I spent yesterday with a customer who builds foam model jets. They need a sub-micro digital servo for their control surfaces. It is the 9 g class, in a version that turns the opposite way to normal for the same signal. They expect about 200,000 a year, counting the normal-rotation twin. It fits low-priced aircraft, so it must be cheap.

**Performance**
- 0.19 N m at stall and 600°/s, both on 6 V, drawing no more than 4 W. It must also run on 4.8 V.
- Pulses of 1 to 2 ms move it 60° each way from neutral.
- Steady pushrod pull of 0.45 kg at 13.2 mm from the output axis, with two shorter settings. The pushrod ends need 1.0 mm holes.
- 9 g with its horn, leaving out the lead and loose screws.

**What it fits**
- An opening of 24 by 12.2 mm in the foam, with fixing points for 2 mm screws at 28 mm centres.
- At most 18 mm below the mounting face, 17 mm above it with the horn screwed on, and 36 mm end to end, not counting the horn.
- The common 20-tooth, 4.8 mm output spline, so that owners can fit other horns.
- The universal three-way servo plug (2.54 mm pitch, 0.64 mm square pins), on at least 350 mm of lead.

It flies in dry and damp air, but never from water, so nobody asks for sealing. Pack it with a horn and its screws.

The maker is a small-parts plastics moulder with a hand assembly line and a board shop. Two limits matter. Their moulds open straight, without slides, and they can't fill a continuous acetal wall thinner than 0.4 mm. They can hold 0.02 mm in precision cavities, at a price, so ask for that only where it pays.

The designer's answer:

**1. What the numbers ask for**

The steady pull is 0.45 × 9.81 × 13.2 = 58 N mm, just under a third of the stall torque. At stall the outer pushrod hole sees 0.19 / 0.0132 = 14 N. The stall therefore sizes the teeth, and the steady pull sizes the heating.

The opening fixes the body. I take 23.5 by 11.7 mm, which leaves 0.25 mm a side.

**2. Motor and ratio**

A bought brushed motor of 10 × 8 × 12 mm fits that width. It has 9 ohm, runs free at 21,000 rpm (2,199 rad/s) on 60 mA, and stalls at 1.5 mN m.
- Its constant is (6 − 0.06 × 9) / 2,199 = 2.48 mN m per A.
- With about 0.45 ohm in bridge and lead, the stall is 2.48 × (6 / 9.45 − 0.06) = 1.43 mN m.

At an estimated 66% gear efficiency, 0.19 N m needs a ratio of at least 0.19 / (0.00143 × 0.66) = 201. The speed of 100 rpm allows at most 210. I choose 5 × 4.5 × 3 × 3 = 202.5.

**3. Two gear axes, four stages**

The motor stands upright. Laid flat it would save depth, which we have, and need a right-angle mesh, which we don't want.

The gears alternate between an idler pin 5.5 mm from the motor and the output axis 5.6 mm further on. Three stages would put the output on the middle axis. Its 9 mm potentiometer would then stand 5.5 mm from a 10 mm motor, and the two would overlap. Four stages bring the output back to the far axis. Motor, partition and potentiometer take 10 + 1.1 + 9 = 20.1 mm of the 21.4 mm inside the walls.

The largest wheels are 9.4 mm across. They run 0.15 mm from the relieved walls, and the first clears the potentiometer shaft by 0.2 mm. Wheels pass each other 0.2 mm apart in height.

**4. Teeth that get stronger toward the horn**

| Mesh | Teeth | Module | Face in mesh | Pinion / wheel |
|---|---|---|---|---|
| 1 | 9:45 | 0.2 | 0.65 | nylon / nylon |
| 2 | 10:45 | 0.2 | 1.75 | nylon / acetal |
| 3 | 8:24 | 0.35 | 1.9 | acetal / glass-filled PBT |
| 4 | 8:24 | 0.35 | 3.45 | glass-filled PBT / same |

I size the teeth for the motor's full 1.5 mN m, which gives 0.20 N m at the output. The last mesh then carries 200 / 4.2 = 48 N along the pitch circle. I estimate 89 MPa at its roots. Acetal bears about 65 and fails; PBT with 30% glass bears about 135.

The motor pinion has a rim of 0.23 mm over its bore, and the first gear's pinion 0.32 mm. Both are under the moulder's 0.4 mm acetal limit, so they are nylon. The second gear has 0.44 mm. Nylon grows about 0.7% in damp air, or 0.039 mm over the first centre distance. That mesh therefore gets 0.08 mm of play. The others get 0.05, 0.03 and 0.02 mm.

**5. Shafts and bearings**

Ball bearings are too dear for this product. The compound gears run on steel with 0.03 mm of play. The output's 4.82 mm journal turns in a 4.9 mm bore in the top case.

The idler pin is 0.98 mm across and held at both ends. Taking the last tooth force as one point load, its bending stress is 83 N mm / 0.092 mm³ = 900 MPa. Spread along the gear it is nearer 500, by estimate. The pin is hardened bearing steel.

The potentiometer shaft also carries the lower end of the output gear, at an estimated 380 MPa. Brass bears about 350, so I order hard-drawn stainless steel. Its flat is only at the tip, which leaves the most bent part round.

**6. Feedback and end stops**

Three crush ribs in the output gear grip the shaft, and its flat keys the two together, so the feedback has no play there. The potentiometer covers 220° and the stops allow 190°. A 10-bit converter resolves 220 / 1,023 = 0.2°.

A lug on the gear meets two ribs under the tower roof at ±95°. A stall against them presses 200 / 3.75 = 53 N on 1.6 × 0.85 mm, or 39 MPa. ABS yields near there, so the controller stops at 90°.

**7. A case in three shells**

The motor enters from below and the gears from above, so the deck between them must be open both ways. Two shells with a loose deck plate would add a joint between pinion and gears. Three ABS shells keep all the lower seats in one moulding.

The output bearing and the mounting tabs are both in the top case, so that bearing's load doesn't cross a seam. Four 1.2 × 19 mm screws run from the base into the top case's corners. Snap hooks would want undercuts, and our moulds have no slides.

**8. Board and lead**

The board lies on the back of the potentiometer and is soldered to its three pins, so no wires run between them. Parts and joints face the cover. The H-bridge is rated at 1.8 A against at most 6 / 9 = 0.67 A at stall. Rotation is set in the controller's program, so both versions share every moulding.

The three-core lead leaves at the lower seam, where the cover's notch squeezes its 1.1 mm thickness by 0.25 mm. Folded down a plain end wall it would make 23.5 + 1.1 = 24.6 mm, 0.6 over the opening, so the cover has a groove 0.7 mm deep for it there. The wall steps in behind the groove to keep its thickness. The notch is left with a lip of 1.05 − 0.7 = 0.35 mm to squeeze the lead on. Two wires with slack loops reach the motor.

**9. Making**
- Shells, horn and gears: injection moulding, all straight-pull. At 200,000 a year the moulds pay.
- Gear teeth, running fits, the pin's press seat and the axis positions: precision cavities held to 0.02 mm.
- Wheels: rings of pin gates, sunk below the running faces.
- Idler pin: cropped and chamfered from wire, hardened, ground.
- Label: die cut polyester.
- Control board: FR4, made and populated in the board shop.
- Bought: motor, potentiometer, lead with its plug, and all screws.

**10. Assembly and service**
1. Press the idler pin into the middle case and the pinion onto the motor.
2. Solder potentiometer, lead and motor wires to the board on the bench.
3. Glue the motor, then the potentiometer with its board, in from below. Solder the motor wires to the tags.
4. Stack and grease the first, second and third gears.
5. Centre the potentiometer and push on the output gear.
6. Fit the top case, lay the lead in its notch, fit the cover and drive the screws.
7. Test, stick on the label, push on the horn, and pack the loose screws.

With the horn off, four screws open the case, and the gears lift out upward.

**11. Check against the brief**
- Stall torque 0.19 N m: 1.43 × 202.5 × 0.66 = 191 N mm, which has no margin and rests on an estimated efficiency. To be tested.
- Speed 600°/s: 622°/s before gear drag, about 600 after it. To be tested. If torque or speed falls short, the gears must run freer.
- 4 W: not shown. Stall takes 36 / 9.45 = 3.8 W on an estimated 0.45 ohm, so the motor's least resistance must be agreed. A sudden reversal would briefly draw up to 6 × (6 + 5.4) / 9.45 = 7.2 W. The controller's program therefore shorts the motor, which brakes it without drawing on the supply, and drives it back only from rest. That costs a little time at each reversal.
- 4.8 V: runs, with about 0.15 N m.
- ±60°: met, with stops at ±95°. Reverse rotation: met in the program.
- Steady 0.45 kg: the last teeth see 89 × 58 / 200 = 26 MPa of 135; fatigue and creep are to be worked out. The motor makes about 0.5 W of heat (0.24² × 9), so long holding is to be tested.
- 9 g: budgeted at 9 with no slack. To be weighed, and any excess cut from the shells.
- Opening: met by the body, not shown with the lead. The body is 23.5 × 11.7 mm, and with the lead folded into its groove 23.5 − 0.7 + 1.1 = 23.9 mm long, of 24. With the screws centred on the opening, the lead's side reaches 11.75 − 0.7 + 1.1 = 12.15 mm from the middle, 0.15 too far. The 2.2 mm tab holes let the body shift 0.1 mm the other way, and the soft lead gives the last 0.05 mm. The lead then folds under the base: 16.2 + 1.1 = 17.3 mm of the 18 mm depth. Fitting it through the foam is still to be tested, and so is the short lip's grip on the lead. If either fails, the groove and lip must be redrawn.
- Below the face: met, 16.2 mm, or 17.3 mm with the lead folded under the base, of 18. Above: met, 14.6 mm of 17 with the horn screw. Over the tabs: met, 32 mm of 36.
- Screw centres (28 mm), spline (20 teeth, 4.8 mm), pushrod holes (1.0 mm at 8.8, 11 and 13.2 mm) and plug (2.54 mm pitch): met. Lead: met, 400 mm of 350. Horn and screws: met, in the pack.
- Damp air: with its centres 0.02 mm short, the first mesh keeps 0.08 − 0.039 − 0.02 = 0.02 mm of play. The board is to be tested damp, and lacquered if it leaks.
- Cheap: not costed; to be priced before release.

Weak spots still open:
- There is no clutch. A crash that puts over about 0.3 N m on the horn can strip teeth. The buyer must say whether spare gears will do.
- The horn has an estimated 1.9° of free play with the motor held. Whether the jets bear that is to be asked.
- With dry gears and long centres the first mesh barely keeps one tooth pair in contact. With short centres and damp gears the last mesh has no backlash left but its bearings' play. Contact at both limits must be worked out.
- The glass-filled journal will slowly wear its ABS bore. It needs a bush, or a life agreed with the buyer.

design.py (build123d, millimetres) builds the pieces and their assembly, and ends with product, the parts list, where each made piece names the folder of its shop programs. Its other words: bodies: what moves as one, the first standing still; joins: how the copies of a body hold; joints: a tree, each at 0 in the pose drawn; stops: copies that meet at the end of a range; couples: gears, screws, belts and cables; cables: drawn only; order: each copy with the way it comes from, and how far; show: about six seconds of the product at work; stands: false if it is held, hung or bolted down; mounted: what a wall, door or bench holds; beside: lies by the product; yearly: how many are made in a year; spec: the ratings, loads, sizes and flows of such a product; drives: what moves each axis; tools: tool points with their payload.

FILE: design.py
"""Sub-micro 9 g digital servo for model aircraft, reverse rotation, with its horn, lead and loose screws."""

import math
from collections import namedtuple

from build123d import *


# Case. Heights are above the base; the body is widest at the lower seam.
case_length, case_width, corner_radius = 23.5, 11.7, 0.8
lower_seam, upper_seam, label_deck, tower_top, collar_top = 8.0, 16.2, 21.2, 25.2, 25.9
case_draft, cover_draft, boss_draft, edge_radius, small_radius = 0.5, 1.0, 2.0, 0.3, 0.2
blend_radius, seam_break = 0.3, 0.1
over_tabs, tab_thickness, tab_chamfer = 32.0, 1.3, 1.0
tab_hole_centres, tab_hole, tab_slot = 28.0, 2.2, 1.2
tower_radius, lobe_radius, waist_radius, collar_diameter, boss_diameter = 5.7, 3.0, 1.0, 6.6, 2.2
label_x, recess_length, recess_width, recess_depth = -6.95, 6.9, 10.3, 0.15
label_length, label_width, label_thickness, label_radius = 6.2, 9.9, 0.1, 0.7
wall, tower_wall, roof_thickness, rib, rib_reach = 1.05, 0.95, 0.8, 0.8, 1.3
room_radius, inside_radius, wheel_room = 0.3, 0.25, 9.7
deck_under = 13.6  # gear deck of the middle case
tongue_thickness, tongue_height, tongue_taper, tongue_setback, tongue_gap = 0.4, 0.5, 2, 1.7, 2.4
step_play, step_room, running_gap = 0.05, 0.1, 0.15  # beside and over what locates, and where moving pieces pass
lead_in, lead_in_flare = 0.3, 0.15  # depth of a bore's lead-in, and how much wider it is a side
deck_top, tower_roof = deck_under + wall, tower_top - roof_thickness

# Case screws, one in each corner
screw_x, screw_y, screw_seat, notch_radius = 10.3, 4.4, 0.8, 1.15
case_screw_head, case_screw_head_height = 2.0, 0.7
post_radius, screw_clearance, screw_pilot, tip_room = 1.6, 1.3, 1.0, 0.5
case_screw_thread, case_screw_pitch, case_screw_shank = 1.2, 0.3, 1.0
case_screw_length, case_screw_threaded = 19.0, 4.5
small_cross, large_cross = (1.3, 0.3, 0.6), (2.2, 0.45, 1.2)  # span, arm and depth of the PH00 and PH0 recesses

# Gear axes, all in the centre plane. Their centres and bearings, and the gears' teeth, need precision moulds that hold 0.02.
output_x, centres = 5.9, 5.6
motor_centres = 5.5
idler_x = output_x - centres
motor_x = idler_x - motor_centres

# Gear train, 202.5 to 1. The centres stand the play beyond tight mesh, more so where nylon may swell; the clearance lies between tips and roots.
# Shift (the pinion's) and addenda are in modules; the heading is from the pinion to its wheel, and the phase, in pitches,
# from there to the pinion's nearest tooth
Stage = namedtuple("Stage", "module pressure_angle pinion wheel shift pinion_addendum wheel_addendum centres play clearance heading phase")
stages = [
    Stage(0.2, 20, 9, 45, 0.45, 0.95, 1.3, motor_centres, 0.08, 0.085, 0, 0),
    Stage(0.2, 25, 10, 45, 0.55, 0.85, 1.3, centres, 0.05, 0.07, 0, 0),
    Stage(0.35, 25, 8, 24, 0.6, 0.8, 1.2, centres, 0.03, 0.06, 180, 0),
    Stage(0.35, 25, 8, 24, 0.2, 0.95, 0.95, centres, 0.02, 0.07, 0, 0.5),
]
pinion_z, pinion_length, pinion_bore = 14.4, 2.3, 0.98
first_z, first_face = 14.9, 0.65  # underside and face of the wheel
second_z, second_face = 15.75, 1.75
third_z, third_face = 17.7, 1.9
third_hub, third_rim, third_web = 3.4, 5.8, 1.3
output_z, output_face = 19.8, 3.5
thrust_diameter, thrust_cutback, end_play = 3.6, 0.3, 0.05
first_top, second_top, third_top = third_z - end_play, output_z - end_play, output_z + output_face - end_play
pin_diameter, pin_length, pin_z, pin_chamfer = 0.98, 11.0, 13.9, 0.1
pin_seat, pin_socket, pin_boss = 0.97, 1.0, 2.8
bore_play, journal_play = 0.03, 0.08  # on the diameter: a moulded bore on ground metal, and on the moulded journal
gate_count, gate_circle, dimple_diameter = 3, 5.2, 1.4  # each wheel is fed by a ring of sunk pin gates
first_dimple, dimple_depth = 0.15, 0.3  # shallower in the thin first wheel, which runs 0.25 over the deck

# Output gear. The spline is the 20-tooth, 4.8 mm micro servo spline.
spline_top, spline_teeth, spline_diameter, spline_root = 28.6, 20, 4.8, 4.35
horn_screw_pilot, pilot_countersink = 1.7, 2.3
tower_bore, shoulder_diameter, output_float = 4.9, 5.6, 0.1
journal_diameter = tower_bore - journal_play
pocket_inner, pocket_outer, pocket_depth, gate_well = 3.0, 5.0, 2.3, 6.7
key_bore, key_top, crush_radius, crush_depth, crush_ribs = 1.45, 24.0, 0.2, 0.03, 3
travel, lug_angle, lug_radius, stop_angle = 95, 62, 4.55, 25  # travel: each way from neutral

# Horn
horn_angle, horn_z, horn_height = 151.5, 26.2, 4.0
hub_diameter, arm_thickness, horn_reach, tip_radius = 7.0, 2.0, 15.5, 2.1
horn_recess, horn_recess_depth, horn_screw_hole = 4.6, 0.7, 2.1
pushrod_hole, pushrod_radii = 1.0, (8.8, 11.0, 13.2)
spline_grip = 0.05
output_angle = horn_angle % (360 / spline_teeth)

# Motor, flat can 10 x 8 x 12, and its pocket
motor_z, motor_diameter, motor_flats, motor_length, motor_cap = deck_under, 10.0, 8.0, 12.0, 1.5
motor_boss, motor_boss_height, motor_shaft, motor_shaft_length, bush_play = 4.0, 0.4, 1.0, 2.3, 0.02
knurl_diameter, knurl_ribs, knurl_width, knurl_z, knurl_length, rotor_float = 1.04, 8, 0.12, 1.0, 1.2, 0.05
magnet_bore, can_wall, armature_diameter, armature_length, armature_z, commutator_diameter = 7.0, 0.4, 6.6, 6.5, -1.5, 2.0
motor_terminal_y, terminal_width, terminal_thickness, terminal_length = 2.8, 1.0, 0.2, 0.4
partition, motor_play, motor_rib_z, motor_rib_pitch, motor_rest_pitch, motor_rest_width = 1.1, 0.05, 9.5, 4.0, 7.0, 2.6

# Potentiometer, with three pins for the board, and its seat
pot_z, pot_diameter, pot_height, pot_bush, pot_bush_height, pot_seat = 12.9, 9.0, 4.0, 3.0, 0.6, 5.0
pot_shaft, pot_shaft_top, pot_flat, pot_flat_length = 1.4, 23.9, 0.4, 2.0
pot_flat_z = pot_shaft_top - pot_flat_length
pot_rotor, pot_rotor_height, pot_rotor_z = 6.0, 1.5, -1.05
pot_key_y, pot_key_end, pot_key_nose = 4.0, 9.6, 0.25
pot_pin, pot_pin_length, pot_pins = 0.4, 1.6, [(-3.7, k * 1.6) for k in (-1, 0, 1)]
idler_bore, second_bore = pin_diameter + bore_play, pot_shaft + bore_play

# Lead and plug. The plug is the universal three-way servo plug, 2.54 pitch for 0.64 square pins.
core_diameter = 1.1
lead_pinch, lead_groove, wire_diameter, wire_bend = 0.25, 0.7, 0.5, 2.0
lead_z = lower_seam - (core_diameter - lead_pinch) / 2
plug_length, plug_width, plug_thickness, plug_pitch = 14.0, 7.9, 2.6, 2.54
plug_grip, plug_step, plug_bevel = 4.5, 0.25, 0.5
window_z, window_length, latch_length, latch_slit = 8.2, 2.4, 2.8, 0.25
plug_cavity, plug_front, plug_mouth, latch_hook, latch_play = 1.7, 0.8, 1.6, 0.3, 0.05
contact_size, contact_wall, contact_z, crimp_length = 1.6, 0.2, 1.0, 3.5
plug_at, plug_heading, plug_lean, plug_turn, lead_fan = (56, 13.5, 22), 11, 30, 35, 4.5

# Board, on the back of the potentiometer, with its parts and all its solder joints facing the cover
board_x, board_length, board_width, board_thickness, board_play = 5.3, 10.5, 9.3, 0.8, 0.15
board_back = pot_z - pot_height
board_face = board_back - board_thickness
ledge_xs, ledge_y = (2.2, 7.4), 4.25
wire_hole, pin_hole, lead_pad_x, lead_pad_pitch = 0.5, 0.6, 9.4, 1.5
motor_holes = [(1.05, -3.7), (1.05, -2.6)]
pot_holes = [(output_x + x, y) for x, y in pot_pins]

# Loose screws. A place is where the head's bearing face lies, and the heading of the tip from +x.
tapping_diameter, tapping_core, point_slope = 2.0, 1.35, 2.5
pan_diameter, pan_height, pan_radius, washer_diameter, washer_thickness = 3.5, 1.3, 0.8, 4.6, 0.4
mount_pan = 3.1
mount_length, mount_pitch, mount_point = 8.0, 0.8, 0.15
horn_screw_length, horn_screw_pitch, horn_screw_point = 5.0, 0.65, 0.55
mount_places, horn_screw_place = [((7.3, -20.2), 93.5), ((-0.5, -19.7), 95)], ((-8.5, -18.3), 96)

# The lead, 400 long and wound into three turns: points of its middle core, and the ribbon's roll there
coil = [
    (15, 0, 9, 175), (16.5, 0.5, 12.5, 170), (19.5, 1, 16, 110), (23.5, 0.5, 16.5, 80), (28.5, 0.5, 14, 70),
    (36, 2.5, 9.5, 80), (46, 6.5, 4.5, 90), (55.5, 9.5, 5, 80), (62.5, 16, 5, 85), (64.5, 26, 4.5, 95),
    (62.5, 35, 6, 90), (57, 41.5, 9.5, 65), (49, 43.5, 11, 20), (39, 42.5, 11, -10), (32, 38.5, 9.5, -45),
    (27.5, 31, 7.5, -70), (27.5, 23.5, 6.5, -95), (31, 16.5, 7, -125), (36, 11, 7, -170), (41.5, 7.5, 7.5, 155),
    (48, 6, 8.5, 135), (55.5, 8.5, 10, 110), (60, 14, 12.5, 95), (60.5, 20.5, 15.5, 65), (58, 27, 19, 40),
    (52, 32, 21.5, 5), (44.5, 34.5, 22, 0), (37, 35.5, 20.5, 15), (31.5, 34, 17, 40), (29, 30.5, 12.5, 75),
    (30, 25.5, 8, 105), (34.5, 20, 5.5, 120), (40.5, 13.5, 4.5, 125), (46.5, 9.5, 6, 110), (52, 9, 8.5, 100),
    (56, 12, 11.5, 95), (57.5, 17.5, 16, 75), (54.5, 23, 19.5, 60), (49, 28, 21, 60), (41.5, 31.5, 21, 60),
    (35.5, 32, 19, 75), (31, 30, 15.5, 100), (29, 24.5, 11.5, 135), (31, 18, 10.5, 160), (34.5, 10.5, 12, -175),
    (39, 5, 12, -140), (43.5, 2.5, 9, -85), (50.5, 7.5, 1.5, -35), (53, 11.5, 2.5, -30), (54, 14, 6, -55),
    (53, 13.5, 13.5, 80),
]

UP = (Align.CENTER, Align.CENTER, Align.MIN)
DOWN = (Align.CENTER, Align.CENTER, Align.MAX)
corners = [(sx, sy) for sx in (-1, 1) for sy in (-1, 1)]
screw_points = [(sx * screw_x, sy * screw_y) for sx, sy in corners]
top_inset = (upper_seam - lower_seam) * math.tan(math.radians(case_draft))


def at(z):
    return Plane.XY.offset(z)


def drafted(outline, z, height, angle, radius):
    """An outline extruded from the level z, up or down, narrowing by the draft angle and rounded at its far end."""
    with BuildPart() as prism:
        extrude(at(z) * outline, height)
        sides = prism.faces() - prism.faces().filter_by(Plane.XY)
        draft(sides, at(z), math.copysign(angle, height))
        fillet(prism.edges().group_by(Axis.Z)[-1 if height > 0 else 0], radius)
    return prism.part


def blend(part, z):
    """The part, with the inside corner rounded where an upright rises from its step at the level z."""
    step = part.faces().filter_by(Plane.XY).filter_by_position(Axis.Z, z - step_play, z + step_play)[0]
    return fillet(step.inner_wires()[0].edges(), blend_radius)


def case_outline(inset):
    with BuildSketch() as outline:
        RectangleRounded(case_length - 2 * inset, case_width - 2 * inset, max(corner_radius - inset, small_radius))
    return outline.sketch


def corner_blocks(radius):
    """The four corners of the case, each reaching in to a radius about its screw."""
    size = 8
    with BuildSketch() as blocks:
        with Locations([(sx * (screw_x - radius + size / 2), sy * (screw_y - radius + size / 2)) for sx, sy in corners]):
            Rectangle(size, size)
        inner = [v for v in blocks.vertices() if abs(v.X) < screw_x and abs(v.Y) < screw_y]
        fillet(inner, radius)
    return blocks.sketch


def room_outline(inset):
    """The inside of a shell, between its walls and screw posts."""
    with BuildSketch() as room:
        add(case_outline(inset))
        add(corner_blocks(post_radius), mode=Mode.SUBTRACT)
        fillet([v for v in room.vertices() if abs(v.X) > screw_x + 0.1 or abs(v.Y) > screw_y + 0.1], room_radius)
    return room.sketch


def tower_outline(inset):
    """The round tower over the output gear, with its lobe over the third pinion."""
    with BuildSketch() as outline:
        with Locations((output_x, 0)):
            Circle(tower_radius - inset)
        with Locations((idler_x + centres / 2, 0)):
            SlotCenterToCenter(centres, 2 * (lobe_radius - inset))
        fillet([v for v in outline.vertices() if idler_x + 0.1 < v.X < output_x and abs(v.Y) > 1], waist_radius + inset)
    return outline.sketch


def ring_pocket(inner, outer, depth):
    with BuildPart() as pocket:
        with BuildSketch():
            Circle(outer / 2)
            Circle(inner / 2, mode=Mode.SUBTRACT)
        extrude(amount=depth)
        fillet(pocket.edges().group_by(Axis.Z)[-1], inside_radius)
    return pocket.part


def sector(inner, outer, start, angle):
    with BuildSketch() as piece:
        with BuildLine():
            near, far = CenterArc((0, 0), inner, start, angle), CenterArc((0, 0), outer, start, angle)
            Line(near @ 0, far @ 0)
            Line(near @ 1, far @ 1)
        make_face()
    return piece.sketch


def motor_outline(more=0.0):
    with BuildSketch() as outline:
        Circle(motor_diameter / 2 + more)
        Rectangle(2 * motor_diameter, motor_flats + 2 * more, mode=Mode.INTERSECT)
    return outline.sketch


def tongue_outline(inset, ends, more=0.0):
    """Strips along the inside of the walls at a seam: on both sides, and at the ends that are named (-1, 1)."""
    offset, thickness, setback = tongue_thickness / 2 - inset, tongue_thickness + 2 * more, tongue_setback - more
    with BuildSketch() as strips:
        with GridLocations(0, case_width + 2 * offset, 1, 2):
            Rectangle(2 * (screw_x - setback), thickness)
        with Locations([(end * (case_length / 2 + offset), 0) for end in ends]):
            Rectangle(thickness, 2 * (screw_y - setback))
    return strips.sketch


def lead_notch():
    """The lead's way through the end wall, drawn just inside that wall."""
    with BuildSketch(Plane.YZ.offset(case_length / 2 - 1.5 * wall)) as notch:
        with Locations((0, lower_seam)):
            RectangleRounded(3 * core_diameter + 2 * step_play, 2 * (core_diameter - lead_pinch), edge_radius)
    return notch.sketch


def polar(radius, radians):
    return radius * math.cos(radians), radius * math.sin(radians)


def involute(angle):
    return math.tan(angle) - angle


def wheel_shift(stage):
    """The wheel's profile shift that brings a stage to its centres."""
    alpha, teeth = math.radians(stage.pressure_angle), stage.pinion + stage.wheel
    working = math.acos(stage.module * teeth / 2 * math.cos(alpha) / (stage.centres - stage.play))
    return (involute(working) - involute(alpha)) * teeth / (2 * math.tan(alpha)) - stage.shift


def tip_radii(stage):
    return (stage.module * (stage.pinion / 2 + stage.shift + stage.pinion_addendum),
            stage.module * (stage.wheel / 2 + wheel_shift(stage) + stage.wheel_addendum))


def gear_outline(stage, teeth, shift, tip, mate_tip, phase):
    """Involute teeth whose flanks run tangentially into a full-round root; phase is in pitches, from a tooth on +x."""
    alpha, pitch = math.radians(stage.pressure_angle), 2 * math.pi / teeth
    base = stage.module * teeth / 2 * math.cos(alpha)
    root = stage.centres - mate_tip - stage.clearance

    def half(radius):
        return (math.pi / 2 + 2 * shift * math.tan(alpha)) / teeth + involute(alpha) - involute(math.acos(min(base / radius, 1)))

    # The root's round touches the root circle, and both flanks at their foot
    centre = root
    for _ in range(50):
        rounding = base * (pitch / 2 - half(centre))
        centre = (centre + root + rounding) / 2
    foot = math.hypot(base, math.sqrt(max(centre**2 - base**2, 0)) - rounding)

    flank = [foot + (tip - foot) * (k / 5) ** 1.5 for k in range(6)]
    with BuildSketch() as outline:
        with BuildLine():
            for tooth in range(teeth):
                mid = (tooth + phase) * pitch
                Spline([polar(r, mid - half(r)) for r in flank])
                ThreePointArc(polar(tip, mid - half(tip)), polar(tip, mid), polar(tip, mid + half(tip)))
                Spline([polar(r, mid + half(r)) for r in reversed(flank)])
                ThreePointArc(polar(foot, mid + half(foot)), polar(root, mid + pitch / 2), polar(foot, mid + pitch - half(foot)))
        make_face()
    return outline.sketch


def pinion_outline(number):
    stage = stages[number]
    return gear_outline(stage, stage.pinion, stage.shift, *tip_radii(stage), stage.pinion * stage.heading / 360 + stage.phase)


def wheel_outline(number):
    stage = stages[number]
    return gear_outline(stage, stage.wheel, wheel_shift(stage), *reversed(tip_radii(stage)), stage.wheel * (stage.heading + 180) / 360 + 0.5 - stage.phase)


def gate_dimples(depth):
    """Hollows in a wheel's underside that keep the stubs of its gates out of the way."""
    with BuildPart() as dimples:
        with PolarLocations(gate_circle / 2, gate_count):
            Cone(dimple_diameter / 2, dimple_diameter / 2 - depth, depth, align=UP)
    return dimples.part


def spline_outline(less=0.0):
    pitch, tip, root = 2 * math.pi / spline_teeth, (spline_diameter - less) / 2, (spline_root - less) / 2
    tooth = [(root, -0.42), (tip, -0.14), (tip, 0.14), (root, 0.42)]
    with BuildSketch() as outline:
        Polygon(*[polar(r, (k + part) * pitch) for k in range(spline_teeth) for r, part in tooth], align=None)
    return outline.sketch


def cross_recess(top, span, arm, depth):
    with BuildPart() as recess:
        with BuildSketch(at(top)):
            Rectangle(span, arm)
            Rectangle(arm, span)
        extrude(amount=-depth)
        with Locations((0, 0, top)):
            Cone(0.8 * arm, span / 2, depth, align=DOWN, mode=Mode.INTERSECT)
    return recess.part


def make_top_case():
    """Gear cover with the mounting tabs and the tower. Its origin lies in the upper seam."""
    deck, top, collar, roof = (z - upper_seam for z in (label_deck, tower_top, collar_top, tower_roof))
    ceiling, foot = deck - recess_depth - wall, blend_radius + step_play
    with BuildSketch() as tabs:
        Rectangle(over_tabs, case_width - 2 * top_inset)
        chamfer(tabs.vertices(), tab_chamfer)

    # The tower is blended into the deck, and runs out flush with the walls
    with BuildPart() as tower:
        add(drafted(tower_outline(0), deck, top - deck, case_draft, edge_radius))
        extrude(at(deck) * tower_outline(-foot), -wall / 2)
        blend(tower.part, deck)
        extrude(case_outline(top_inset), collar, taper=case_draft, mode=Mode.INTERSECT)

    with BuildPart() as case:
        extrude(case_outline(top_inset), deck, taper=case_draft)
        fillet(case.edges().group_by(Axis.Z)[-1], edge_radius)

        # Mounting tabs, blended into the end walls, with keyhole slots
        extrude(case_outline(top_inset - foot), tab_thickness)
        blend(case.part, tab_thickness)
        extrude(tabs.sketch, top, taper=case_draft, mode=Mode.INTERSECT)
        add(drafted(tabs.sketch, 0, tab_thickness, case_draft, small_radius))
        with BuildSketch():
            with GridLocations(tab_hole_centres, 0, 2, 1):
                Circle(tab_hole / 2)
            with GridLocations(over_tabs, 0, 2, 1):
                Rectangle(over_tabs - tab_hole_centres, tab_slot)
        extrude(amount=tab_thickness, mode=Mode.SUBTRACT)

        # Tower, output collar and the boss over the idler pin
        add(tower.part)
        with BuildSketch(at(top)):
            with Locations((output_x, 0)):
                Circle(collar_diameter / 2)
            with Locations((idler_x, 0)):
                Circle(boss_diameter / 2)
        extrude(amount=collar - top, taper=boss_draft)
        fillet(case.edges().group_by(Axis.Z)[-1], small_radius)

        # Label recess
        with BuildSketch(at(deck)):
            with Locations((label_x, 0)):
                RectangleRounded(recess_length, recess_width, edge_radius)
        extrude(amount=-recess_depth, mode=Mode.SUBTRACT)

        # Gear room, the inside of the tower, and the rebate for the middle case's tongues
        add(drafted(room_outline(top_inset + wall), 0, ceiling, case_draft, inside_radius), mode=Mode.SUBTRACT)
        add(drafted(tower_outline(tower_wall), ceiling - wall, roof - ceiling + wall, case_draft, inside_radius), mode=Mode.SUBTRACT)
        extrude(tongue_outline(top_inset + wall, (-1, 1), step_play), tongue_height + step_room, mode=Mode.SUBTRACT)

        # The walls and posts are relieved round the second wheel
        with Locations((output_x, 0)):
            Cylinder(wheel_room / 2, third_z - upper_seam, align=UP, mode=Mode.SUBTRACT)

        # Stop ribs for the output gear's lug
        stop_z, stop_from = output_z + output_face + running_gap - upper_seam, travel + lug_angle / 2
        for start in (stop_from, -stop_from - stop_angle):
            stop = sector(shoulder_diameter / 2 + running_gap, tower_radius - tower_wall / 2, start, stop_angle)
            extrude(Pos(output_x, 0, stop_z) * stop, roof - stop_z)

        # Output bearing, with its lead-in
        with Locations((output_x, 0, roof)):
            Cylinder(tower_bore / 2, collar - roof, align=UP, mode=Mode.SUBTRACT)
            Cone(tower_bore / 2 + lead_in_flare, tower_bore / 2, lead_in, align=UP, mode=Mode.SUBTRACT)

        # Socket for the idler pin's tip; its face holds the gears down
        socket_z, socket_end = third_top + end_play - upper_seam, pin_z + pin_length + step_room - upper_seam
        with Locations((idler_x, 0, socket_z)):
            Cylinder(pin_boss / 2, roof - socket_z, align=UP)
            Cylinder(pin_socket / 2, socket_end - socket_z, align=UP, mode=Mode.SUBTRACT)
            Cone(pin_socket / 2 + lead_in_flare, pin_socket / 2, lead_in, align=UP, mode=Mode.SUBTRACT)

        # That face is relieved where the output wheel's teeth pass under it
        with Locations((output_x, 0, socket_z)):
            Cylinder(tip_radii(stages[-1])[1] + running_gap, stop_z - socket_z, align=UP, mode=Mode.SUBTRACT)

        # Pilot holes for the case screws
        with Locations(screw_points):
            Cylinder(screw_pilot / 2, screw_seat + case_screw_length + tip_room - upper_seam, align=UP, mode=Mode.SUBTRACT)
            Cone(screw_clearance / 2, screw_pilot / 2, lead_in, align=UP, mode=Mode.SUBTRACT)
    return case.part


def make_middle_case():
    """Gear deck with the motor and potentiometer pockets under it. Its origin lies in the lower seam."""
    seam, under, top, rib_end = (z - lower_seam for z in (upper_seam, deck_under, deck_top, motor_rib_z))
    with BuildPart() as case:
        extrude(case_outline(0), seam, taper=case_draft)
        chamfer(case.edges().group_by(Axis.Z)[0] + case.edges().group_by(Axis.Z)[-1], seam_break)

        # Well for the first gear, and the tongues that locate the top case, broken where the wheels pass
        add(drafted(room_outline(top_inset + wall), seam, top - seam, case_draft, inside_radius), mode=Mode.SUBTRACT)
        with BuildSketch(at(seam)):
            add(tongue_outline(top_inset + wall, (-1, 1)))
            with Locations((idler_x, 0), (output_x, 0)):
                Rectangle(tongue_gap, case_width, mode=Mode.SUBTRACT)
                Rectangle(case_width, tongue_gap, mode=Mode.SUBTRACT)
        extrude(amount=tongue_height, taper=tongue_taper)

        # The walls and posts are relieved round the first and the second wheel
        with Locations((idler_x, 0, top), (output_x, 0, top)):
            Cylinder(wheel_room / 2, seam + tongue_height - top, align=UP, mode=Mode.SUBTRACT)

        # Room under the deck, and the rebate for the cover's tongues
        add(drafted(room_outline(wall), 0, under, case_draft, inside_radius), mode=Mode.SUBTRACT)
        extrude(tongue_outline(wall, (-1,), step_play), tongue_height + step_room, mode=Mode.SUBTRACT)

        # Motor pocket: a partition and five ribs, with a lead-in
        pocket_x, pocket_y = motor_diameter / 2 + motor_play, motor_flats / 2 + motor_play
        with BuildSketch(at(under)):
            with Locations((motor_x + pocket_x + partition / 2, 0)):
                Rectangle(partition, case_width - wall)
            with Locations((motor_x - pocket_x - rib / 2, 0)):
                Rectangle(rib, rib)
            with Locations((motor_x, 0)), GridLocations(motor_rib_pitch, 2 * pocket_y + rib_reach, 2, 2):
                Rectangle(rib, rib_reach)
        extrude(amount=rib_end - under, taper=case_draft)
        extrude(Pos(motor_x, 0, rib_end) * motor_outline(lead_in + step_play), rib, taper=30, mode=Mode.SUBTRACT)

        # Motor seat, which centres the can by its boss
        with Locations((motor_x, 0, under)):
            Cylinder(motor_boss / 2, top - under, align=UP, mode=Mode.SUBTRACT)
            Cone(motor_boss / 2 + lead_in_flare, motor_boss / 2, lead_in, align=UP, mode=Mode.SUBTRACT)

        # Blind seat of the idler pin, in the first gear's thrust pad
        pad_top = first_z - end_play
        with Locations((idler_x, 0, pad_top - lower_seam)):
            Cylinder(thrust_diameter / 2, pad_top - deck_top, align=DOWN)
            Cylinder(pin_seat / 2, pad_top - pin_z, align=DOWN, mode=Mode.SUBTRACT)
            Cone(pin_seat / 2, pin_seat / 2 + lead_in_flare, lead_in_flare, align=DOWN, mode=Mode.SUBTRACT)

        # Keys that stand in the potentiometer's notches, with noses that lead it in
        with BuildSketch(at(under)):
            with Locations((output_x, 0)), GridLocations(0, 2 * pot_key_y + rib_reach, 1, 2):
                Rectangle(rib, rib_reach)
        extrude(amount=pot_key_end - deck_under, taper=case_draft)
        ends = [edge for edge in case.edges(Select.LAST) if abs(edge.center().Z + lower_seam - pot_key_end) < step_play]
        chamfer([edge for edge in ends if abs(edge.center().Y) < case_width / 2 - wall - step_room], pot_key_nose)

        # The second gear's thrust pad, cut back to clear the first wheel
        with BuildSketch(at(top)):
            with Locations((output_x, 0)):
                Circle(thrust_diameter / 2)
            with Locations((output_x - thrust_cutback, 0)):
                Rectangle(thrust_diameter, 2 * thrust_diameter, align=(Align.MAX, Align.CENTER), mode=Mode.SUBTRACT)
        extrude(amount=second_z - end_play - deck_top)

        # Seat of the potentiometer, and the bearing of its shaft in the deck
        with Locations((output_x, 0, pot_z - lower_seam)):
            Cylinder(pot_seat / 2, deck_under - pot_z, align=UP)
            Cylinder(pot_bush / 2, pot_bush_height + step_room, align=UP, mode=Mode.SUBTRACT)
            Cone(pot_bush / 2 + lead_in_flare, pot_bush / 2, lead_in, align=UP, mode=Mode.SUBTRACT)
            Cylinder(second_bore / 2, second_z - pot_z, align=UP, mode=Mode.SUBTRACT)
            with Locations((0, 0, pot_bush_height + step_room)):
                Cone(second_bore / 2 + lead_in_flare, second_bore / 2, lead_in, align=UP, mode=Mode.SUBTRACT)

        # Drafted ways for the case screws
        with Locations(screw_points):
            Cone(screw_clearance / 2 + top_inset, screw_clearance / 2, seam, align=UP, mode=Mode.SUBTRACT)
    return case.part


def make_bottom_cover():
    """Deep cup with notched corners for the screw heads. Its origin lies in the base."""
    rest_height = motor_z - motor_length - running_gap - wall
    with BuildPart() as cover:
        add(drafted(case_outline(0), lower_seam, -lower_seam, cover_draft, edge_radius))
        chamfer(cover.edges().group_by(Axis.Z)[-1], seam_break)
        extrude(corner_blocks(notch_radius), screw_seat, mode=Mode.SUBTRACT)

        # Inside, with a foot round each post that carries the screw's seat
        add(drafted(room_outline(wall), lower_seam, wall - lower_seam, cover_draft, inside_radius), mode=Mode.SUBTRACT)
        with BuildSketch(at(wall)):
            add(corner_blocks(notch_radius + wall))
            add(case_outline(wall / 2), mode=Mode.INTERSECT)
        extrude(amount=rest_height)

        # Tongues that locate it in the middle case; the lead's end has none
        extrude(at(lower_seam) * tongue_outline(wall, (-1,)), tongue_height, taper=tongue_taper)

        # Ledges that stand just clear of the board's edges, and keep it and the potentiometer up after a knock
        depth = case_width / 2 - wall / 2 - ledge_y
        with BuildSketch(at(lower_seam)):
            with Locations([(x, side * (ledge_y + depth / 2)) for x in ledge_xs for side in (-1, 1)]):
                Rectangle(rib, depth)
        extrude(amount=wall - lower_seam, taper=-case_draft)

        # Ribs that stand just clear of the motor's end cap, and keep its pinion in mesh after a knock
        with Locations((motor_x, 0, wall)), GridLocations(motor_rest_pitch, 0, 2, 1):
            Box(rib, motor_rest_width, rest_height, align=UP)

        # Notch that pinches the lead against the middle case
        extrude(lead_notch(), 2 * wall, mode=Mode.SUBTRACT)

        # Groove under the notch that takes in the folded lead; the wall steps in behind it, clear of the lead inside
        with BuildSketch(at(lower_seam - core_diameter)):
            with Locations((case_length / 2 - lead_groove, 0)):
                Rectangle(wall, 2 * (screw_y - post_radius) + rib, align=(Align.MAX, Align.CENTER))
        extrude(amount=wall - lower_seam + core_diameter, taper=-case_draft)
        with BuildSketch(at(lower_seam)):
            with Locations((case_length / 2 - lead_groove, 0)):
                Rectangle(2 * wall, 3 * core_diameter + 2 * running_gap, align=(Align.MIN, Align.CENTER))
        extrude(amount=-lower_seam, taper=-case_draft, mode=Mode.SUBTRACT)

        # Drafted ways for the case screws
        with Locations(screw_points):
            Cone(screw_clearance / 2, screw_clearance / 2 + top_inset, lower_seam, align=UP, mode=Mode.SUBTRACT)
    return cover.part


def make_label():
    with BuildPart() as label:
        with BuildSketch():
            RectangleRounded(label_length, label_width, label_radius)
        extrude(amount=label_thickness)
    return label.part


def make_case_screw():
    """Thread-forming screw with a thin shank. Its origin lies in the face under the head."""
    head, shank, thread = case_screw_head / 2, case_screw_shank / 2, case_screw_thread / 2
    start = case_screw_threaded - case_screw_length
    with BuildPart() as screw:
        with BuildSketch(Plane.XZ) as profile:
            Polygon((0, case_screw_head_height), (0, -case_screw_length), (thread, -case_screw_length), (thread, start), (shank, start),
                    (shank, 0), (head, 0), (head, case_screw_head_height), align=None)
            fillet(profile.vertices().group_by(Axis.X)[-1].sort_by(Axis.Y)[-1], edge_radius)
        revolve(axis=Axis.Z)
        add(cross_recess(case_screw_head_height, *small_cross), mode=Mode.SUBTRACT)
    return screw.part


def make_idler_pin():
    # Axle of the first and third gear
    with BuildPart() as pin:
        Cylinder(pin_diameter / 2, pin_length, align=UP)
        chamfer(pin.edges().filter_by(GeomType.CIRCLE), pin_chamfer)
    return pin.part


def make_motor_pinion():
    # Toothed from end to end, and pressed onto the motor's knurl until the shaft meets the floor of its bore
    with BuildPart() as pinion:
        extrude(pinion_outline(0), pinion_length)
        Cylinder(pinion_bore / 2, motor_z + motor_shaft_length - pinion_z, align=UP, mode=Mode.SUBTRACT)
        Cone(pinion_bore / 2 + pin_chamfer, pinion_bore / 2, pin_chamfer, align=UP, mode=Mode.SUBTRACT)
    return pinion.part


def make_first_gear():
    # 45-tooth wheel and 10-tooth pinion, low on the idler pin
    with BuildPart() as gear:
        extrude(wheel_outline(0), first_face)
        extrude(at(first_face) * pinion_outline(1), first_top - first_z - first_face)
        add(gate_dimples(first_dimple), mode=Mode.SUBTRACT)
        Hole(idler_bore / 2)
        Cone(idler_bore / 2 + lead_in_flare, idler_bore / 2, lead_in, align=UP, mode=Mode.SUBTRACT)
    return gear.part


def make_second_gear():
    # 45-tooth wheel and 8-tooth pinion, free on the potentiometer's shaft
    with BuildPart() as gear:
        extrude(wheel_outline(1), second_face)
        extrude(at(second_face) * pinion_outline(2), second_top - second_z - second_face)
        add(gate_dimples(dimple_depth), mode=Mode.SUBTRACT)
        Hole(second_bore / 2)
        Cone(second_bore / 2 + lead_in_flare, second_bore / 2, lead_in, align=UP, mode=Mode.SUBTRACT)
    return gear.part


def make_third_gear():
    # 24-tooth wheel and 8-tooth pinion, high on the idler pin
    with BuildPart() as gear:
        extrude(wheel_outline(2), third_face)
        extrude(at(third_face) * pinion_outline(3), third_top - third_z - third_face)

        # The web is cored between hub and rim; the gates lie in its floor
        add(ring_pocket(third_hub, third_rim, third_face - third_web), mode=Mode.SUBTRACT)
        Hole(idler_bore / 2)
        Cone(idler_bore / 2 + lead_in_flare, idler_bore / 2, lead_in, align=UP, mode=Mode.SUBTRACT)
    return gear.part


def make_output_gear():
    """Last wheel with stop lug, journal and spline. The lug, the bore's flat and a tooth of the spline lie on +x. Its origin lies in its underside."""
    shoulder, journal, top, key = (z - output_z for z in (tower_roof - output_float, horn_z, spline_top, key_top))
    with BuildPart() as gear:
        extrude(wheel_outline(3), output_face)
        Cylinder(shoulder_diameter / 2, shoulder, align=UP)
        Cylinder(journal_diameter / 2, journal, align=UP)
        extrude(at(journal) * spline_outline(), top - journal)

        # Stop lug, which fills four tooth gaps that never come into mesh
        extrude(sector(pocket_inner / 2, lug_radius, -lug_angle / 2, lug_angle), shoulder)

        # Lead-in on the spline's teeth
        with BuildSketch(Plane.XZ):
            Polygon((tower_bore / 2 - lead_in, top), (tower_bore / 2, top), (tower_bore / 2, top - lead_in), align=None)
        revolve(axis=Axis.Z, mode=Mode.SUBTRACT)

        # Pocket between hub and rim, and round it a step in which the gates are sunk
        add(ring_pocket(pocket_inner, pocket_outer, pocket_depth), mode=Mode.SUBTRACT)
        with BuildSketch():
            Circle(gate_well / 2)
            Circle(pocket_outer / 2, mode=Mode.SUBTRACT)
        extrude(amount=dimple_depth, mode=Mode.SUBTRACT)

        # Bore for the potentiometer's shaft; crush ribs centre it and press its flat home, so that the feedback has no play
        with BuildSketch():
            Circle(key_bore / 2)
            with PolarLocations(pot_shaft / 2 - crush_depth + crush_radius, crush_ribs):
                Circle(crush_radius, mode=Mode.SUBTRACT)
        extrude(amount=key, mode=Mode.SUBTRACT)
        Cone(key_bore / 2 + lead_in_flare, key_bore / 2 - lead_in_flare, lead_in, align=UP, mode=Mode.SUBTRACT)

        # Flat at the top of that bore, with a ramp that leads the shaft's tip in
        ramp = pot_flat_z + step_room - output_z
        with BuildSketch(Plane.XZ):
            Polygon((key_bore / 2, ramp), (key_bore / 2, key), (pot_flat, key), (pot_flat, ramp + lead_in), align=None)
        extrude(amount=key_bore / 2, both=True)

        # Pilot hole for the horn screw
        with Locations((0, 0, top)):
            Cylinder(horn_screw_pilot / 2, top - key, align=DOWN, mode=Mode.SUBTRACT)
            Cone(horn_screw_pilot / 2, pilot_countersink / 2, lead_in, align=DOWN, mode=Mode.SUBTRACT)
    return gear.part


def horn_outline():
    hub, tip, length = hub_diameter / 2, tip_radius, horn_reach - tip_radius
    lean = math.acos((hub - tip) / length)
    (hx, hy), (tx, ty) = polar(hub, lean), polar(tip, lean)
    with BuildSketch() as outline:
        with BuildLine():
            ThreePointArc((hx, hy), (-hub, 0), (hx, -hy))
            Line((hx, -hy), (length + tx, -ty))
            ThreePointArc((length + tx, -ty), (length + tip, 0), (length + tx, ty))
            Line((length + tx, ty), (hx, hy))
        make_face()
    return outline.sketch


def make_horn():
    """Single arm along +x. Its origin lies in the hub's underside."""
    arm_z = horn_height - arm_thickness
    with BuildPart() as horn:
        extrude(at(arm_z) * horn_outline(), arm_thickness, taper=cover_draft)
        fillet(horn.edges().group_by(Axis.Z)[-1], edge_radius)
        Cone(hub_diameter / 2 - arm_z * math.tan(math.radians(boss_draft)), hub_diameter / 2, arm_z, align=UP)
        fillet(horn.edges().group_by(Axis.Z)[0], edge_radius)

        # Splined socket with its lead-in
        extrude(spline_outline(spline_grip), spline_top - horn_z, mode=Mode.SUBTRACT)
        Cone(spline_diameter / 2 + lead_in_flare, spline_root / 2 - lead_in_flare, 2 * lead_in, align=UP, mode=Mode.SUBTRACT)

        with Locations((0, 0, horn_height)):
            CounterBoreHole(horn_screw_hole / 2, horn_recess / 2, horn_recess_depth)
            Cone(horn_recess / 2, horn_recess / 2 + small_radius, small_radius, align=DOWN, mode=Mode.SUBTRACT)
        with Locations([(radius, 0) for radius in pushrod_radii]):
            Hole(pushrod_hole / 2)
    return horn.part


def board_outline():
    """In the case's x and y; two corners are cut away round the screw posts."""
    with BuildSketch() as outline:
        with Locations((board_x, 0)):
            Rectangle(board_length, board_width)
        add(corner_blocks(post_radius + board_play), mode=Mode.SUBTRACT)
    return outline.sketch


def make_control_board():
    """It is fitted face down, so its own y runs against the case's."""
    with BuildPart() as board:
        extrude(board_outline(), board_thickness)
        with Locations([(x, -y) for x, y in motor_holes]):
            Hole(wire_hole / 2)
        with Locations([(x, -y) for x, y in pot_holes]):
            Hole(pin_hole / 2)
    return board.part


def make_motor_can():
    """Can with its magnets and front bush. The motor's origin lies in its front face."""
    length = motor_length - motor_cap
    with BuildPart() as can:
        extrude(motor_outline(), -length)
        fillet(can.edges().group_by(Axis.Z)[-1], edge_radius)
        Cylinder((motor_boss - bush_play) / 2, motor_boss_height, align=UP)
        with Locations((0, 0, -length)):
            Cylinder(magnet_bore / 2, length - can_wall, align=UP, mode=Mode.SUBTRACT)
        Hole(motor_shaft / 2 + bush_play)
    return can.part


def make_motor_end_cap():
    """Brush holder with the rear bush and two solder tags."""
    with BuildPart() as cap:
        extrude(at(-motor_length) * motor_outline(), motor_cap)
        with Locations((0, 0, -motor_length)):
            Cylinder(motor_boss / 2, motor_boss_height, align=DOWN)
            Cylinder(motor_shaft / 2 + bush_play, motor_cap, align=UP, mode=Mode.SUBTRACT)
            with GridLocations(0, 2 * motor_terminal_y, 1, 2):
                Box(terminal_width, terminal_thickness, terminal_length, align=DOWN)
    return cap.part


def make_motor_rotor():
    """Shaft with its straight knurl, the three-pole armature and the commutator."""
    with BuildPart() as rotor:
        with Locations((0, 0, motor_shaft_length)):
            Cylinder(motor_shaft / 2, motor_length + motor_shaft_length - rotor_float, align=DOWN)
        with Locations((0, 0, knurl_z)), PolarLocations(0, knurl_ribs):
            Box(knurl_diameter / 2, knurl_width, knurl_length, align=(Align.MIN, Align.CENTER, Align.MIN))
        with Locations((0, 0, -can_wall - rotor_float)):
            Cylinder(commutator_diameter / 2, motor_length - motor_cap - can_wall - 2 * rotor_float, align=DOWN)
        with BuildSketch(at(armature_z)):
            Circle(armature_diameter / 2)
            with PolarLocations(armature_diameter / 2, 3):
                SlotOverall(armature_diameter - commutator_diameter - 2 * can_wall, 2 * can_wall, mode=Mode.SUBTRACT)
        extrude(amount=-armature_length)
    return rotor.part


def make_pot_body():
    """Round body with its bush, two key notches and three pins. The origin lies in its front face."""
    with BuildPart() as body:
        Cylinder(pot_diameter / 2, pot_height, align=DOWN)
        chamfer(body.edges().filter_by(GeomType.CIRCLE), small_radius)
        Cylinder(pot_bush / 2 - bush_play, pot_bush_height, align=UP)
        with GridLocations(0, 2 * (pot_key_y - bush_play) + rib_reach, 1, 2):
            Box(rib + 2 * bush_play, rib_reach, pot_height, align=DOWN, mode=Mode.SUBTRACT)
        with Locations((0, 0, pot_rotor_z + rotor_float)):
            Cylinder(pot_rotor / 2 + running_gap, pot_rotor_height + 2 * rotor_float, align=DOWN, mode=Mode.SUBTRACT)
            Cylinder(pot_shaft / 2 + bush_play, pot_height, align=UP, mode=Mode.SUBTRACT)
        with Locations([(x, y, -pot_height) for x, y in pot_pins]):
            Cylinder(pot_pin / 2, pot_pin_length, align=DOWN)
    return body.part


def make_pot_shaft():
    """Hard-drawn stainless shaft with the wiper's rotor. It is round where it enters the output gear, and has a flat at its tip."""
    with BuildPart() as shaft:
        with Locations((0, 0, pot_rotor_z)):
            Cylinder(pot_shaft / 2, pot_shaft_top - pot_z - pot_rotor_z, align=UP)
            chamfer(shaft.edges().group_by(Axis.Z)[-1], pin_chamfer)
            Cylinder(pot_rotor / 2, pot_rotor_height, align=DOWN)
        with Locations((pot_flat, 0, pot_flat_z - pot_z)):
            Box(pot_shaft, pot_shaft, pot_flat_length, align=(Align.MIN, Align.CENTER, Align.MIN), mode=Mode.SUBTRACT)
    return shaft.part


def make_plug_housing():
    """The lead enters at z = 0; the latches and their windows face +y, and two bevels opposite key the plug."""
    face = plug_thickness / 2
    with BuildPart() as housing:
        with BuildSketch() as section:
            Rectangle(plug_width, plug_thickness)
            chamfer(section.vertices().group_by(Axis.Y)[0], plug_bevel)
        extrude(amount=plug_length)
        chamfer(housing.edges().group_by(Axis.Z)[-1], lead_in_flare)
        Box(plug_width + 2 * plug_step, plug_thickness, plug_grip, align=UP)
        with GridLocations(plug_pitch, 0, 3, 1):
            Box(plug_cavity, plug_cavity, plug_length - plug_front, align=UP, mode=Mode.SUBTRACT)
            with Locations((0, face, window_z)):
                Box(plug_cavity, face, window_length, align=UP, mode=Mode.SUBTRACT)
                with GridLocations(plug_cavity - latch_slit, 0, 2, 1):
                    Box(latch_slit, face, latch_length, align=DOWN, mode=Mode.SUBTRACT)

            # Each latch hooks behind its contact's box
            with Locations((0, plug_cavity / 2, window_z)):
                Box(plug_cavity - 2 * latch_slit, 2 * latch_hook, plug_front, align=DOWN)

        # Mouths that lead the pins in
        with BuildSketch(at(plug_length)):
            with GridLocations(plug_pitch, 0, 3, 1):
                Rectangle(plug_mouth, plug_mouth)
        extrude(amount=-plug_front, taper=25, mode=Mode.SUBTRACT)
    return housing.part


def make_plug_contact():
    """Crimp barrel, open channel and the box that takes the pin."""
    with BuildPart() as contact:
        with BuildSketch():
            RectangleRounded(contact_size, contact_size, edge_radius)
            offset(amount=-contact_wall, mode=Mode.SUBTRACT)
        extrude(amount=plug_length - plug_front - contact_z)
        with Locations((0, contact_size / 2, crimp_length)):
            Box(contact_size, contact_size, window_z + latch_play - contact_z - crimp_length, align=UP, mode=Mode.SUBTRACT)
    return contact.part


def tapping_screw(length, pitch, point, pan, washer=False):
    """Cross-recessed pan head on a coarse thread. Its origin lies in the face under the head."""
    major, core = tapping_diameter / 2, tapping_core / 2
    with BuildPart() as groove:
        with BuildSketch(Plane.XZ):
            Polygon((core, -0.2 * pitch), (major + bush_play, -0.45 * pitch), (major + bush_play, 0.45 * pitch), (core, 0.2 * pitch), align=None)
        sweep(path=Edge.make_helix(pitch, pitch, core), is_frenet=True)
    with BuildPart() as screw:
        Cylinder(major, length, align=DOWN)
        for turn in range(2, math.ceil(length / pitch) + 2):
            add(Pos(0, 0, (0.3 - turn) * pitch) * groove.part, mode=Mode.SUBTRACT)
        with BuildSketch(Plane.XZ):
            Polygon((point, -length), (point, -length - pitch), (2 * major, -length - pitch), (2 * major, point_slope * (2 * major - point) - length), align=None)
        revolve(axis=Axis.Z, mode=Mode.SUBTRACT)
        Cylinder(pan / 2, pan_height, align=UP)
        fillet(screw.edges().group_by(Axis.Z)[-1], pan_radius)
        if washer:
            Cylinder(washer_diameter / 2, washer_thickness, align=UP)
        add(cross_recess(pan_height, *large_cross), mode=Mode.SUBTRACT)
    return screw.part


def make_mounting_screw():
    return tapping_screw(mount_length, mount_pitch, mount_point, mount_pan, washer=True)


def make_horn_screw():
    return tapping_screw(horn_screw_length, horn_screw_pitch, horn_screw_point, pan_diameter)


def lying(place, rim, length, point):
    """A screw that rests on the rim of its head and on the last full turn of its thread."""
    (x, y), heading = place
    tilt = math.atan2((rim - tapping_diameter) / 2, length - point_slope * (tapping_diameter / 2 - point))
    return Pos(x, y, rim / 2 * math.cos(tilt)) * Rot(0, 0, heading) * Rot(0, math.degrees(tilt) - 90, 0)


motor_place, pot_place = Pos(motor_x, 0, motor_z), Pos(output_x, 0, pot_z)
plug_place = Pos(plug_at) * Rot(0, 0, plug_heading) * Rot(0, plug_lean, 0) * Rot(0, 0, plug_turn)


def lead_core(side):
    """One core of the ribbon (1 orange, 0 red, -1 brown), from its pad on the board to its contact."""
    plug = Plane(plug_place)
    points = [Vector(case_length / 2, 0, lead_z), *(Vector(row[:3]) for row in coil), plug.from_local_coords((0, 0, -lead_fan))]
    way = [((lead_pad_x, -side * lead_pad_pitch, board_face - core_diameter / 2), (1, 0, 0))]
    way += [((x, -side * core_diameter, lead_z), (1, 0, 0)) for x in (case_length / 2 - wall, case_length / 2)]
    for before, point, after, (*_, roll) in zip(points, points[1:], points[2:], coil):
        ahead = ((point - before).normalized() + (after - point).normalized()).normalized()
        across = Vector(0, 0, 1).cross(ahead).normalized().rotate(Axis((0, 0, 0), ahead), roll)
        way.append((point + side * core_diameter * across, ahead))
    for pitch, z in ((core_diameter, -lead_fan), (plug_pitch, 0), (plug_pitch, contact_z + crimp_length)):
        way.append((plug.from_local_coords((side * pitch, 0, z)), plug.z_dir))
    return [["case", tuple(point), tuple(ahead)] for point, ahead in way]


def motor_wire(hole, side):
    """From its hole in the board, through a slack loop in the cover, to the motor's tag on that side."""
    (x, y), tag_y = hole, side * motor_terminal_y
    tag_z = motor_z - motor_length - wire_diameter / 2
    loop_y = (y + tag_y) / 2
    way = [((x, y, board_face), (0, 0, -1)), ((x, y, tag_z + 3 * wire_bend), (0, 0, -1)),
           ((x + wire_bend, y, tag_z + 2 * wire_bend), (1, 0, 0)), ((x + 2 * wire_bend, y, tag_z + 2 * wire_bend), (1, 0, 0)),
           ((x + 3 * wire_bend, loop_y, tag_z + wire_bend), (0, (tag_y - y) / (2 * wire_bend), -1)),
           ((x + 2 * wire_bend, tag_y, tag_z), (-1, 0, 0)), ((motor_x, tag_y, tag_z), (-1, 0, 0))]
    return [["case", point, ahead] for point, ahead in way]


def turned(number):
    """How far the pinion of that stage stands turned, with the output off neutral."""
    return Rot(0, 0, output_angle * math.prod(-stage.wheel / stage.pinion for stage in stages[number:]))

if __name__ == "__main__":
    case_screw, mounting_screw, contact = make_case_screw(), make_mounting_screw(), make_plug_contact()
    assembly = Compound(children=[
        Pos(0, 0, lower_seam) * make_middle_case(),  # Middle case-1
        Pos(0, 0, upper_seam) * make_top_case(),  # Top case-1
        Pos(0, 0, 0) * make_bottom_cover(),  # Bottom cover-1
        *[Pos(x, y, screw_seat) * Rot(180, 0, 0) * case_screw for x, y in screw_points],  # Case screw
        Pos(label_x, 0, label_deck - recess_depth) * make_label(),  # Label-1
        Pos(idler_x, 0, pin_z) * make_idler_pin(),  # Idler pin-1
        motor_place * make_motor_can(),  # Motor can-1
        motor_place * make_motor_end_cap(),  # Motor end cap-1
        motor_place * turned(0) * make_motor_rotor(),  # Motor rotor-1
        Pos(motor_x, 0, pinion_z) * turned(0) * make_motor_pinion(),  # Motor pinion-1
        Pos(idler_x, 0, first_z) * turned(1) * make_first_gear(),  # First gear-1
        Pos(output_x, 0, second_z) * turned(2) * make_second_gear(),  # Second gear-1
        Pos(idler_x, 0, third_z) * turned(3) * make_third_gear(),  # Third gear-1
        Pos(output_x, 0, output_z) * Rot(0, 0, output_angle) * make_output_gear(),  # Output gear-1
        Pos(output_x, 0, horn_z) * Rot(0, 0, horn_angle) * make_horn(),  # Horn-1
        pot_place * make_pot_body(),  # Potentiometer body-1
        pot_place * Rot(0, 0, output_angle) * make_pot_shaft(),  # Potentiometer shaft-1
        Pos(0, 0, board_back) * Rot(180, 0, 0) * make_control_board(),  # Control board-1
        plug_place * make_plug_housing(),  # Plug housing-1
        *[plug_place * Pos(k * plug_pitch, 0, contact_z) * contact for k in (-1, 0, 1)],  # Plug contact
        *[lying(place, washer_diameter, mount_length, mount_point) * mounting_screw for place in mount_places],  # Mounting screw
        lying(horn_screw_place, pan_diameter, horn_screw_length, horn_screw_point) * make_horn_screw(),  # Horn screw-1
    ])

motor = "brushed DC micro motor 10 x 8 x 12, knurled 1 mm shaft, 6 V, 9 ohm, 21000 rpm and 60 mA running free, 1.5 mN m stalled"
potentiometer = "servo potentiometer 9 mm, 5k linear over 220 degrees, 1.4 mm hard-drawn stainless shaft flatted over 2 mm, 3 board pins"
plug = "universal 3-way servo plug, 2.54 mm pitch, 3 A crimp sockets"
motor_parts = ["Motor can-1", "Motor end cap-1", "Motor rotor-1"]
pot_parts = ["Potentiometer body-1", "Potentiometer shaft-1"]
case_screws = [f"Case screw-{k}" for k in (1, 2, 3, 4)]
loose_screws = ["Mounting screw-1", "Mounting screw-2", "Horn screw-1"]
above, below = [0, 0, 1], [0, 0, -1]
outer_hole = [output_x + pushrod_radii[-1] * math.cos(math.radians(horn_angle)), pushrod_radii[-1] * math.sin(math.radians(horn_angle)), horn_z + horn_height - arm_thickness / 2]
output_range = [end - output_angle for end in (-travel, travel)]
train = [("motor", "Motor pinion-1"), ("first gear", "First gear-1"), ("second gear", "Second gear-1"), ("third gear", "Third gear-1"), ("output", "Output gear-1")]

product = {
    "name": "Sub-micro 9 g digital servo, reverse rotation",
    "yearly": 200000,
    "pieces": {
        "Top case": {"folder": "top_case", "material": "ABS", "finish": "black plastic"},
        "Middle case": {"folder": "middle_case", "material": "ABS", "finish": "black plastic"},
        "Bottom cover": {"folder": "bottom_cover", "material": "ABS", "finish": "black plastic"},
        "Case screw": {"bought": "pan-head tapping screw 1.2 x 19, cross recess, nickel plated", "material": "steel", "finish": "nickel", "grams": 0.14,
                       "threads": [{"male": True, "d": case_screw_thread, "pitch": -case_screw_pitch, "from": [0, 0, case_screw_threaded - case_screw_length], "to": [0, 0, -case_screw_length]}]},
        "Label": {"folder": "label", "material": "PET", "finish": "#2c2c2e plastic"},
        "Idler pin": {"folder": "idler_pin", "material": "bearing steel 100Cr6", "finish": "steel"},
        # All gears run in silicone grease; the two that carry the most torque are glass-filled.
        # The motor pinion and the first gear are nylon, since their pinions' rims lie under the shop's least wall for acetal
        "Motor pinion": {"folder": "motor_pinion", "material": "PA6", "finish": "#f2efe4 plastic"},
        "First gear": {"folder": "first_gear", "material": "PA6", "finish": "#f2efe4 plastic"},
        "Second gear": {"folder": "second_gear", "material": "acetal (POM)", "finish": "#f2efe4 plastic"},
        "Third gear": {"folder": "third_gear", "material": "PBT-GF30", "finish": "#e6dfc8 plastic"},
        "Output gear": {"folder": "output_gear", "material": "PBT-GF30", "finish": "white plastic"},
        "Horn": {"folder": "horn", "material": "PA6", "finish": "#eef1f6 plastic"},
        "Control board": {"folder": "control_board", "material": "FR4", "finish": "green"},
        "Motor can": {"bought": motor, "material": "steel", "finish": "zinc steel", "grams": 2.1},
        "Motor end cap": {"bought": motor, "material": "PA6", "finish": "black plastic", "grams": 0.2},
        "Motor rotor": {"bought": motor, "material": "steel", "finish": "steel", "grams": 1.15},
        "Potentiometer body": {"bought": potentiometer, "material": "PBT", "finish": "black plastic", "grams": 0.4},
        "Potentiometer shaft": {"bought": potentiometer, "material": "stainless steel 303", "finish": "steel", "grams": 0.25},
        "Plug housing": {"bought": plug, "material": "PA6", "finish": "black plastic", "grams": 0.2},
        "Plug contact": {"bought": plug, "material": "phosphor bronze", "finish": "gold", "grams": 0.06},
        "Mounting screw": {"bought": "washer-head tapping screw 2 x 8, cross recess, nickel plated", "material": "steel", "finish": "nickel", "grams": 0.25},
        "Horn screw": {"bought": "pan-head tapping screw 2 x 5, cross recess, nickel plated", "material": "steel", "finish": "nickel", "grams": 0.15},
    },
    "bodies": {
        "case": ["Middle case-1"],
        "motor": ["Motor rotor-1", "Motor pinion-1"],
        "first gear": ["First gear-1"],
        "second gear": ["Second gear-1"],
        "third gear": ["Third gear-1"],
        "output": ["Output gear-1", "Potentiometer shaft-1", "Horn-1"],
    },
    "joins": [
        ["Idler pin-1", "Middle case-1", "press"],  # a light press; the floors of its two blind seats keep it in
        ["Motor pinion-1", "Motor rotor-1", "press"],
        ["Motor can-1", "Middle case-1", "glue"],
        ["Potentiometer body-1", "Middle case-1", "glue"],
        ["Output gear-1", "Potentiometer shaft-1", "press"],  # keyed by the flat, and kept on by the tower's roof
        ["Horn-1", "Output gear-1", "press"],  # only pushed onto the spline as sold; in use the horn screw holds it
        ["Control board-1", "Potentiometer body-1", "solder"],
        ["Label-1", "Top case-1", "glue"],  # self-adhesive
    ],
    "joints": [
        # The range is that between the stops; pulses of 1 to 2 ms command 60 degrees each way from neutral, and wider ones up to 90
        {"name": "output", "type": "hinge", "on": "case", "moves": "output", "at": [output_x, 0, tower_top], "axis": above, "range": output_range},
        {"name": "third gear", "type": "hinge", "on": "case", "moves": "third gear", "at": [idler_x, 0, third_z + third_face], "axis": above},
        # The second gear runs on the potentiometer's shaft, which turns with the output
        {"name": "second gear", "type": "hinge", "on": "case", "moves": "second gear", "at": [output_x, 0, second_z + second_face], "axis": above},
        {"name": "first gear", "type": "hinge", "on": "case", "moves": "first gear", "at": [idler_x, 0, first_z + first_face], "axis": above},
        {"name": "motor", "type": "hinge", "on": "case", "moves": "motor", "at": [motor_x, 0, motor_z], "axis": above},
    ],
    "stops": [{"joint": "output", "at": end, "between": ["Output gear-1", "Top case-1"]} for end in output_range],
    "couples": [{"follows": train[k][0], "drive": train[k + 1][0], "ratio": -stages[k].wheel / stages[k].pinion, "between": [train[k][1], train[k + 1][1]]} for k in (3, 2, 1, 0)],
    # The peak is the stall with 6 V at the plug, and the steady rating about a third of it.
    # The teeth bear a stall; as in other servos of this class there is no clutch, so a crash can strip them.
    "drives": [{"joint": "output", "by": ["Motor can-1", "Motor rotor-1"], "rated": 0.06, "peak": 0.19, "speed": 600, "brake": False}],
    "tools": [{"on": "Horn-1", "at": outer_hole, "payload_kg": 0.45}],
    # Servo rail: 4.8 to 6 V from the receiver on the red and brown cores, 0.67 A at stall; it feeds the H-bridge U2 and the regulator U3.
    # Logic rail: 3.3 V, 3 mA from U3; it feeds the controller U1, the bridge's logic and the potentiometer.
    # Motor: the two outputs of U2 (1.8 A), through the two motor wires.
    # Potentiometer: logic rail, ground and wiper through its three pins; the wiper goes to the 10-bit converter of U1 (0.21 degrees, or 1.8 us, a count).
    # Command: 1 to 2 ms pulses on the orange core, through R1 to U1, whose program gives the reverse rotation
    # and shorts the motor to rest before it drives it back.
    "cables": [
        *[{"d": core_diameter, "finish": finish, "through": lead_core(side)} for side, finish in ((-1, "#5e302c plastic"), (0, "#dc2f20 plastic"), (1, "#fb9428 plastic"))],
        *[{"d": wire_diameter, "finish": finish, "through": motor_wire(hole, side)} for hole, side, finish in zip(motor_holes, (-1, 1), ("red plastic", "black plastic"))],
    ],
    "order": [
        {"put": ["Middle case-1"]},
        {"put": ["Idler pin-1"], "from": above, "travel": 5},
        {"group": "motor", "steps": [{"put": motor_parts}, {"put": ["Motor pinion-1"], "from": above, "travel": 4}]},
        {"put": ["@motor"], "from": below, "travel": 12},
        # Potentiometer, lead and motor wires are soldered to the board on the bench; the shaft and the keys then guide the unit in
        {"group": "control", "steps": [{"put": pot_parts}, {"put": ["Control board-1"], "from": below, "travel": 4}]},
        {"put": ["@control"], "from": below, "travel": 24},
        # The motor wires are soldered to the tags, which stand clear of the middle case, and the gears greased as they are stacked
        {"put": ["First gear-1"], "from": above, "travel": 10},
        {"put": ["Second gear-1"], "from": above, "travel": 10},
        {"put": ["Third gear-1"], "from": above, "travel": 10},
        {"put": ["Output gear-1"], "from": above, "travel": 8},
        {"put": ["Top case-1"], "from": above, "travel": 15},
        {"put": ["Bottom cover-1"], "from": below, "travel": 10},
        {"put": case_screws, "from": below, "travel": 21},
        {"put": ["Label-1"], "from": above, "travel": 10},
        {"put": ["Horn-1"], "from": above, "travel": 6},
        # The plug comes crimped on the lead, and the loose screws are only packed with the servo
        {"put": ["Plug housing-1", "Plug contact-1", "Plug contact-2", "Plug contact-3"], "from": tuple(Plane(plug_place).z_dir), "travel": 10},
        {"put": loose_screws, "from": above, "travel": 10},
    ],
    "show": [
        {"move": {"output": command - output_angle}, "seconds": seconds} for command, seconds in ((-60, 1), (60, 1.4), (-90, 1.4), (90, 1.4), (0, 1))
    ],
    "beside": loose_screws,
    "stands": False,
    "mounted": ["Top case-1"],
    "spec": {
        "grams": 9, "volts": 6, "watts": 4,
        "work": [{"drive": "motor", "by": "motor", "out": "output", "travel": 2 * travel, "newtons": 190, "rated": 1.5}],
        "loads": [{"joint": "output", "newton_metres": 0.2}],
    },
}
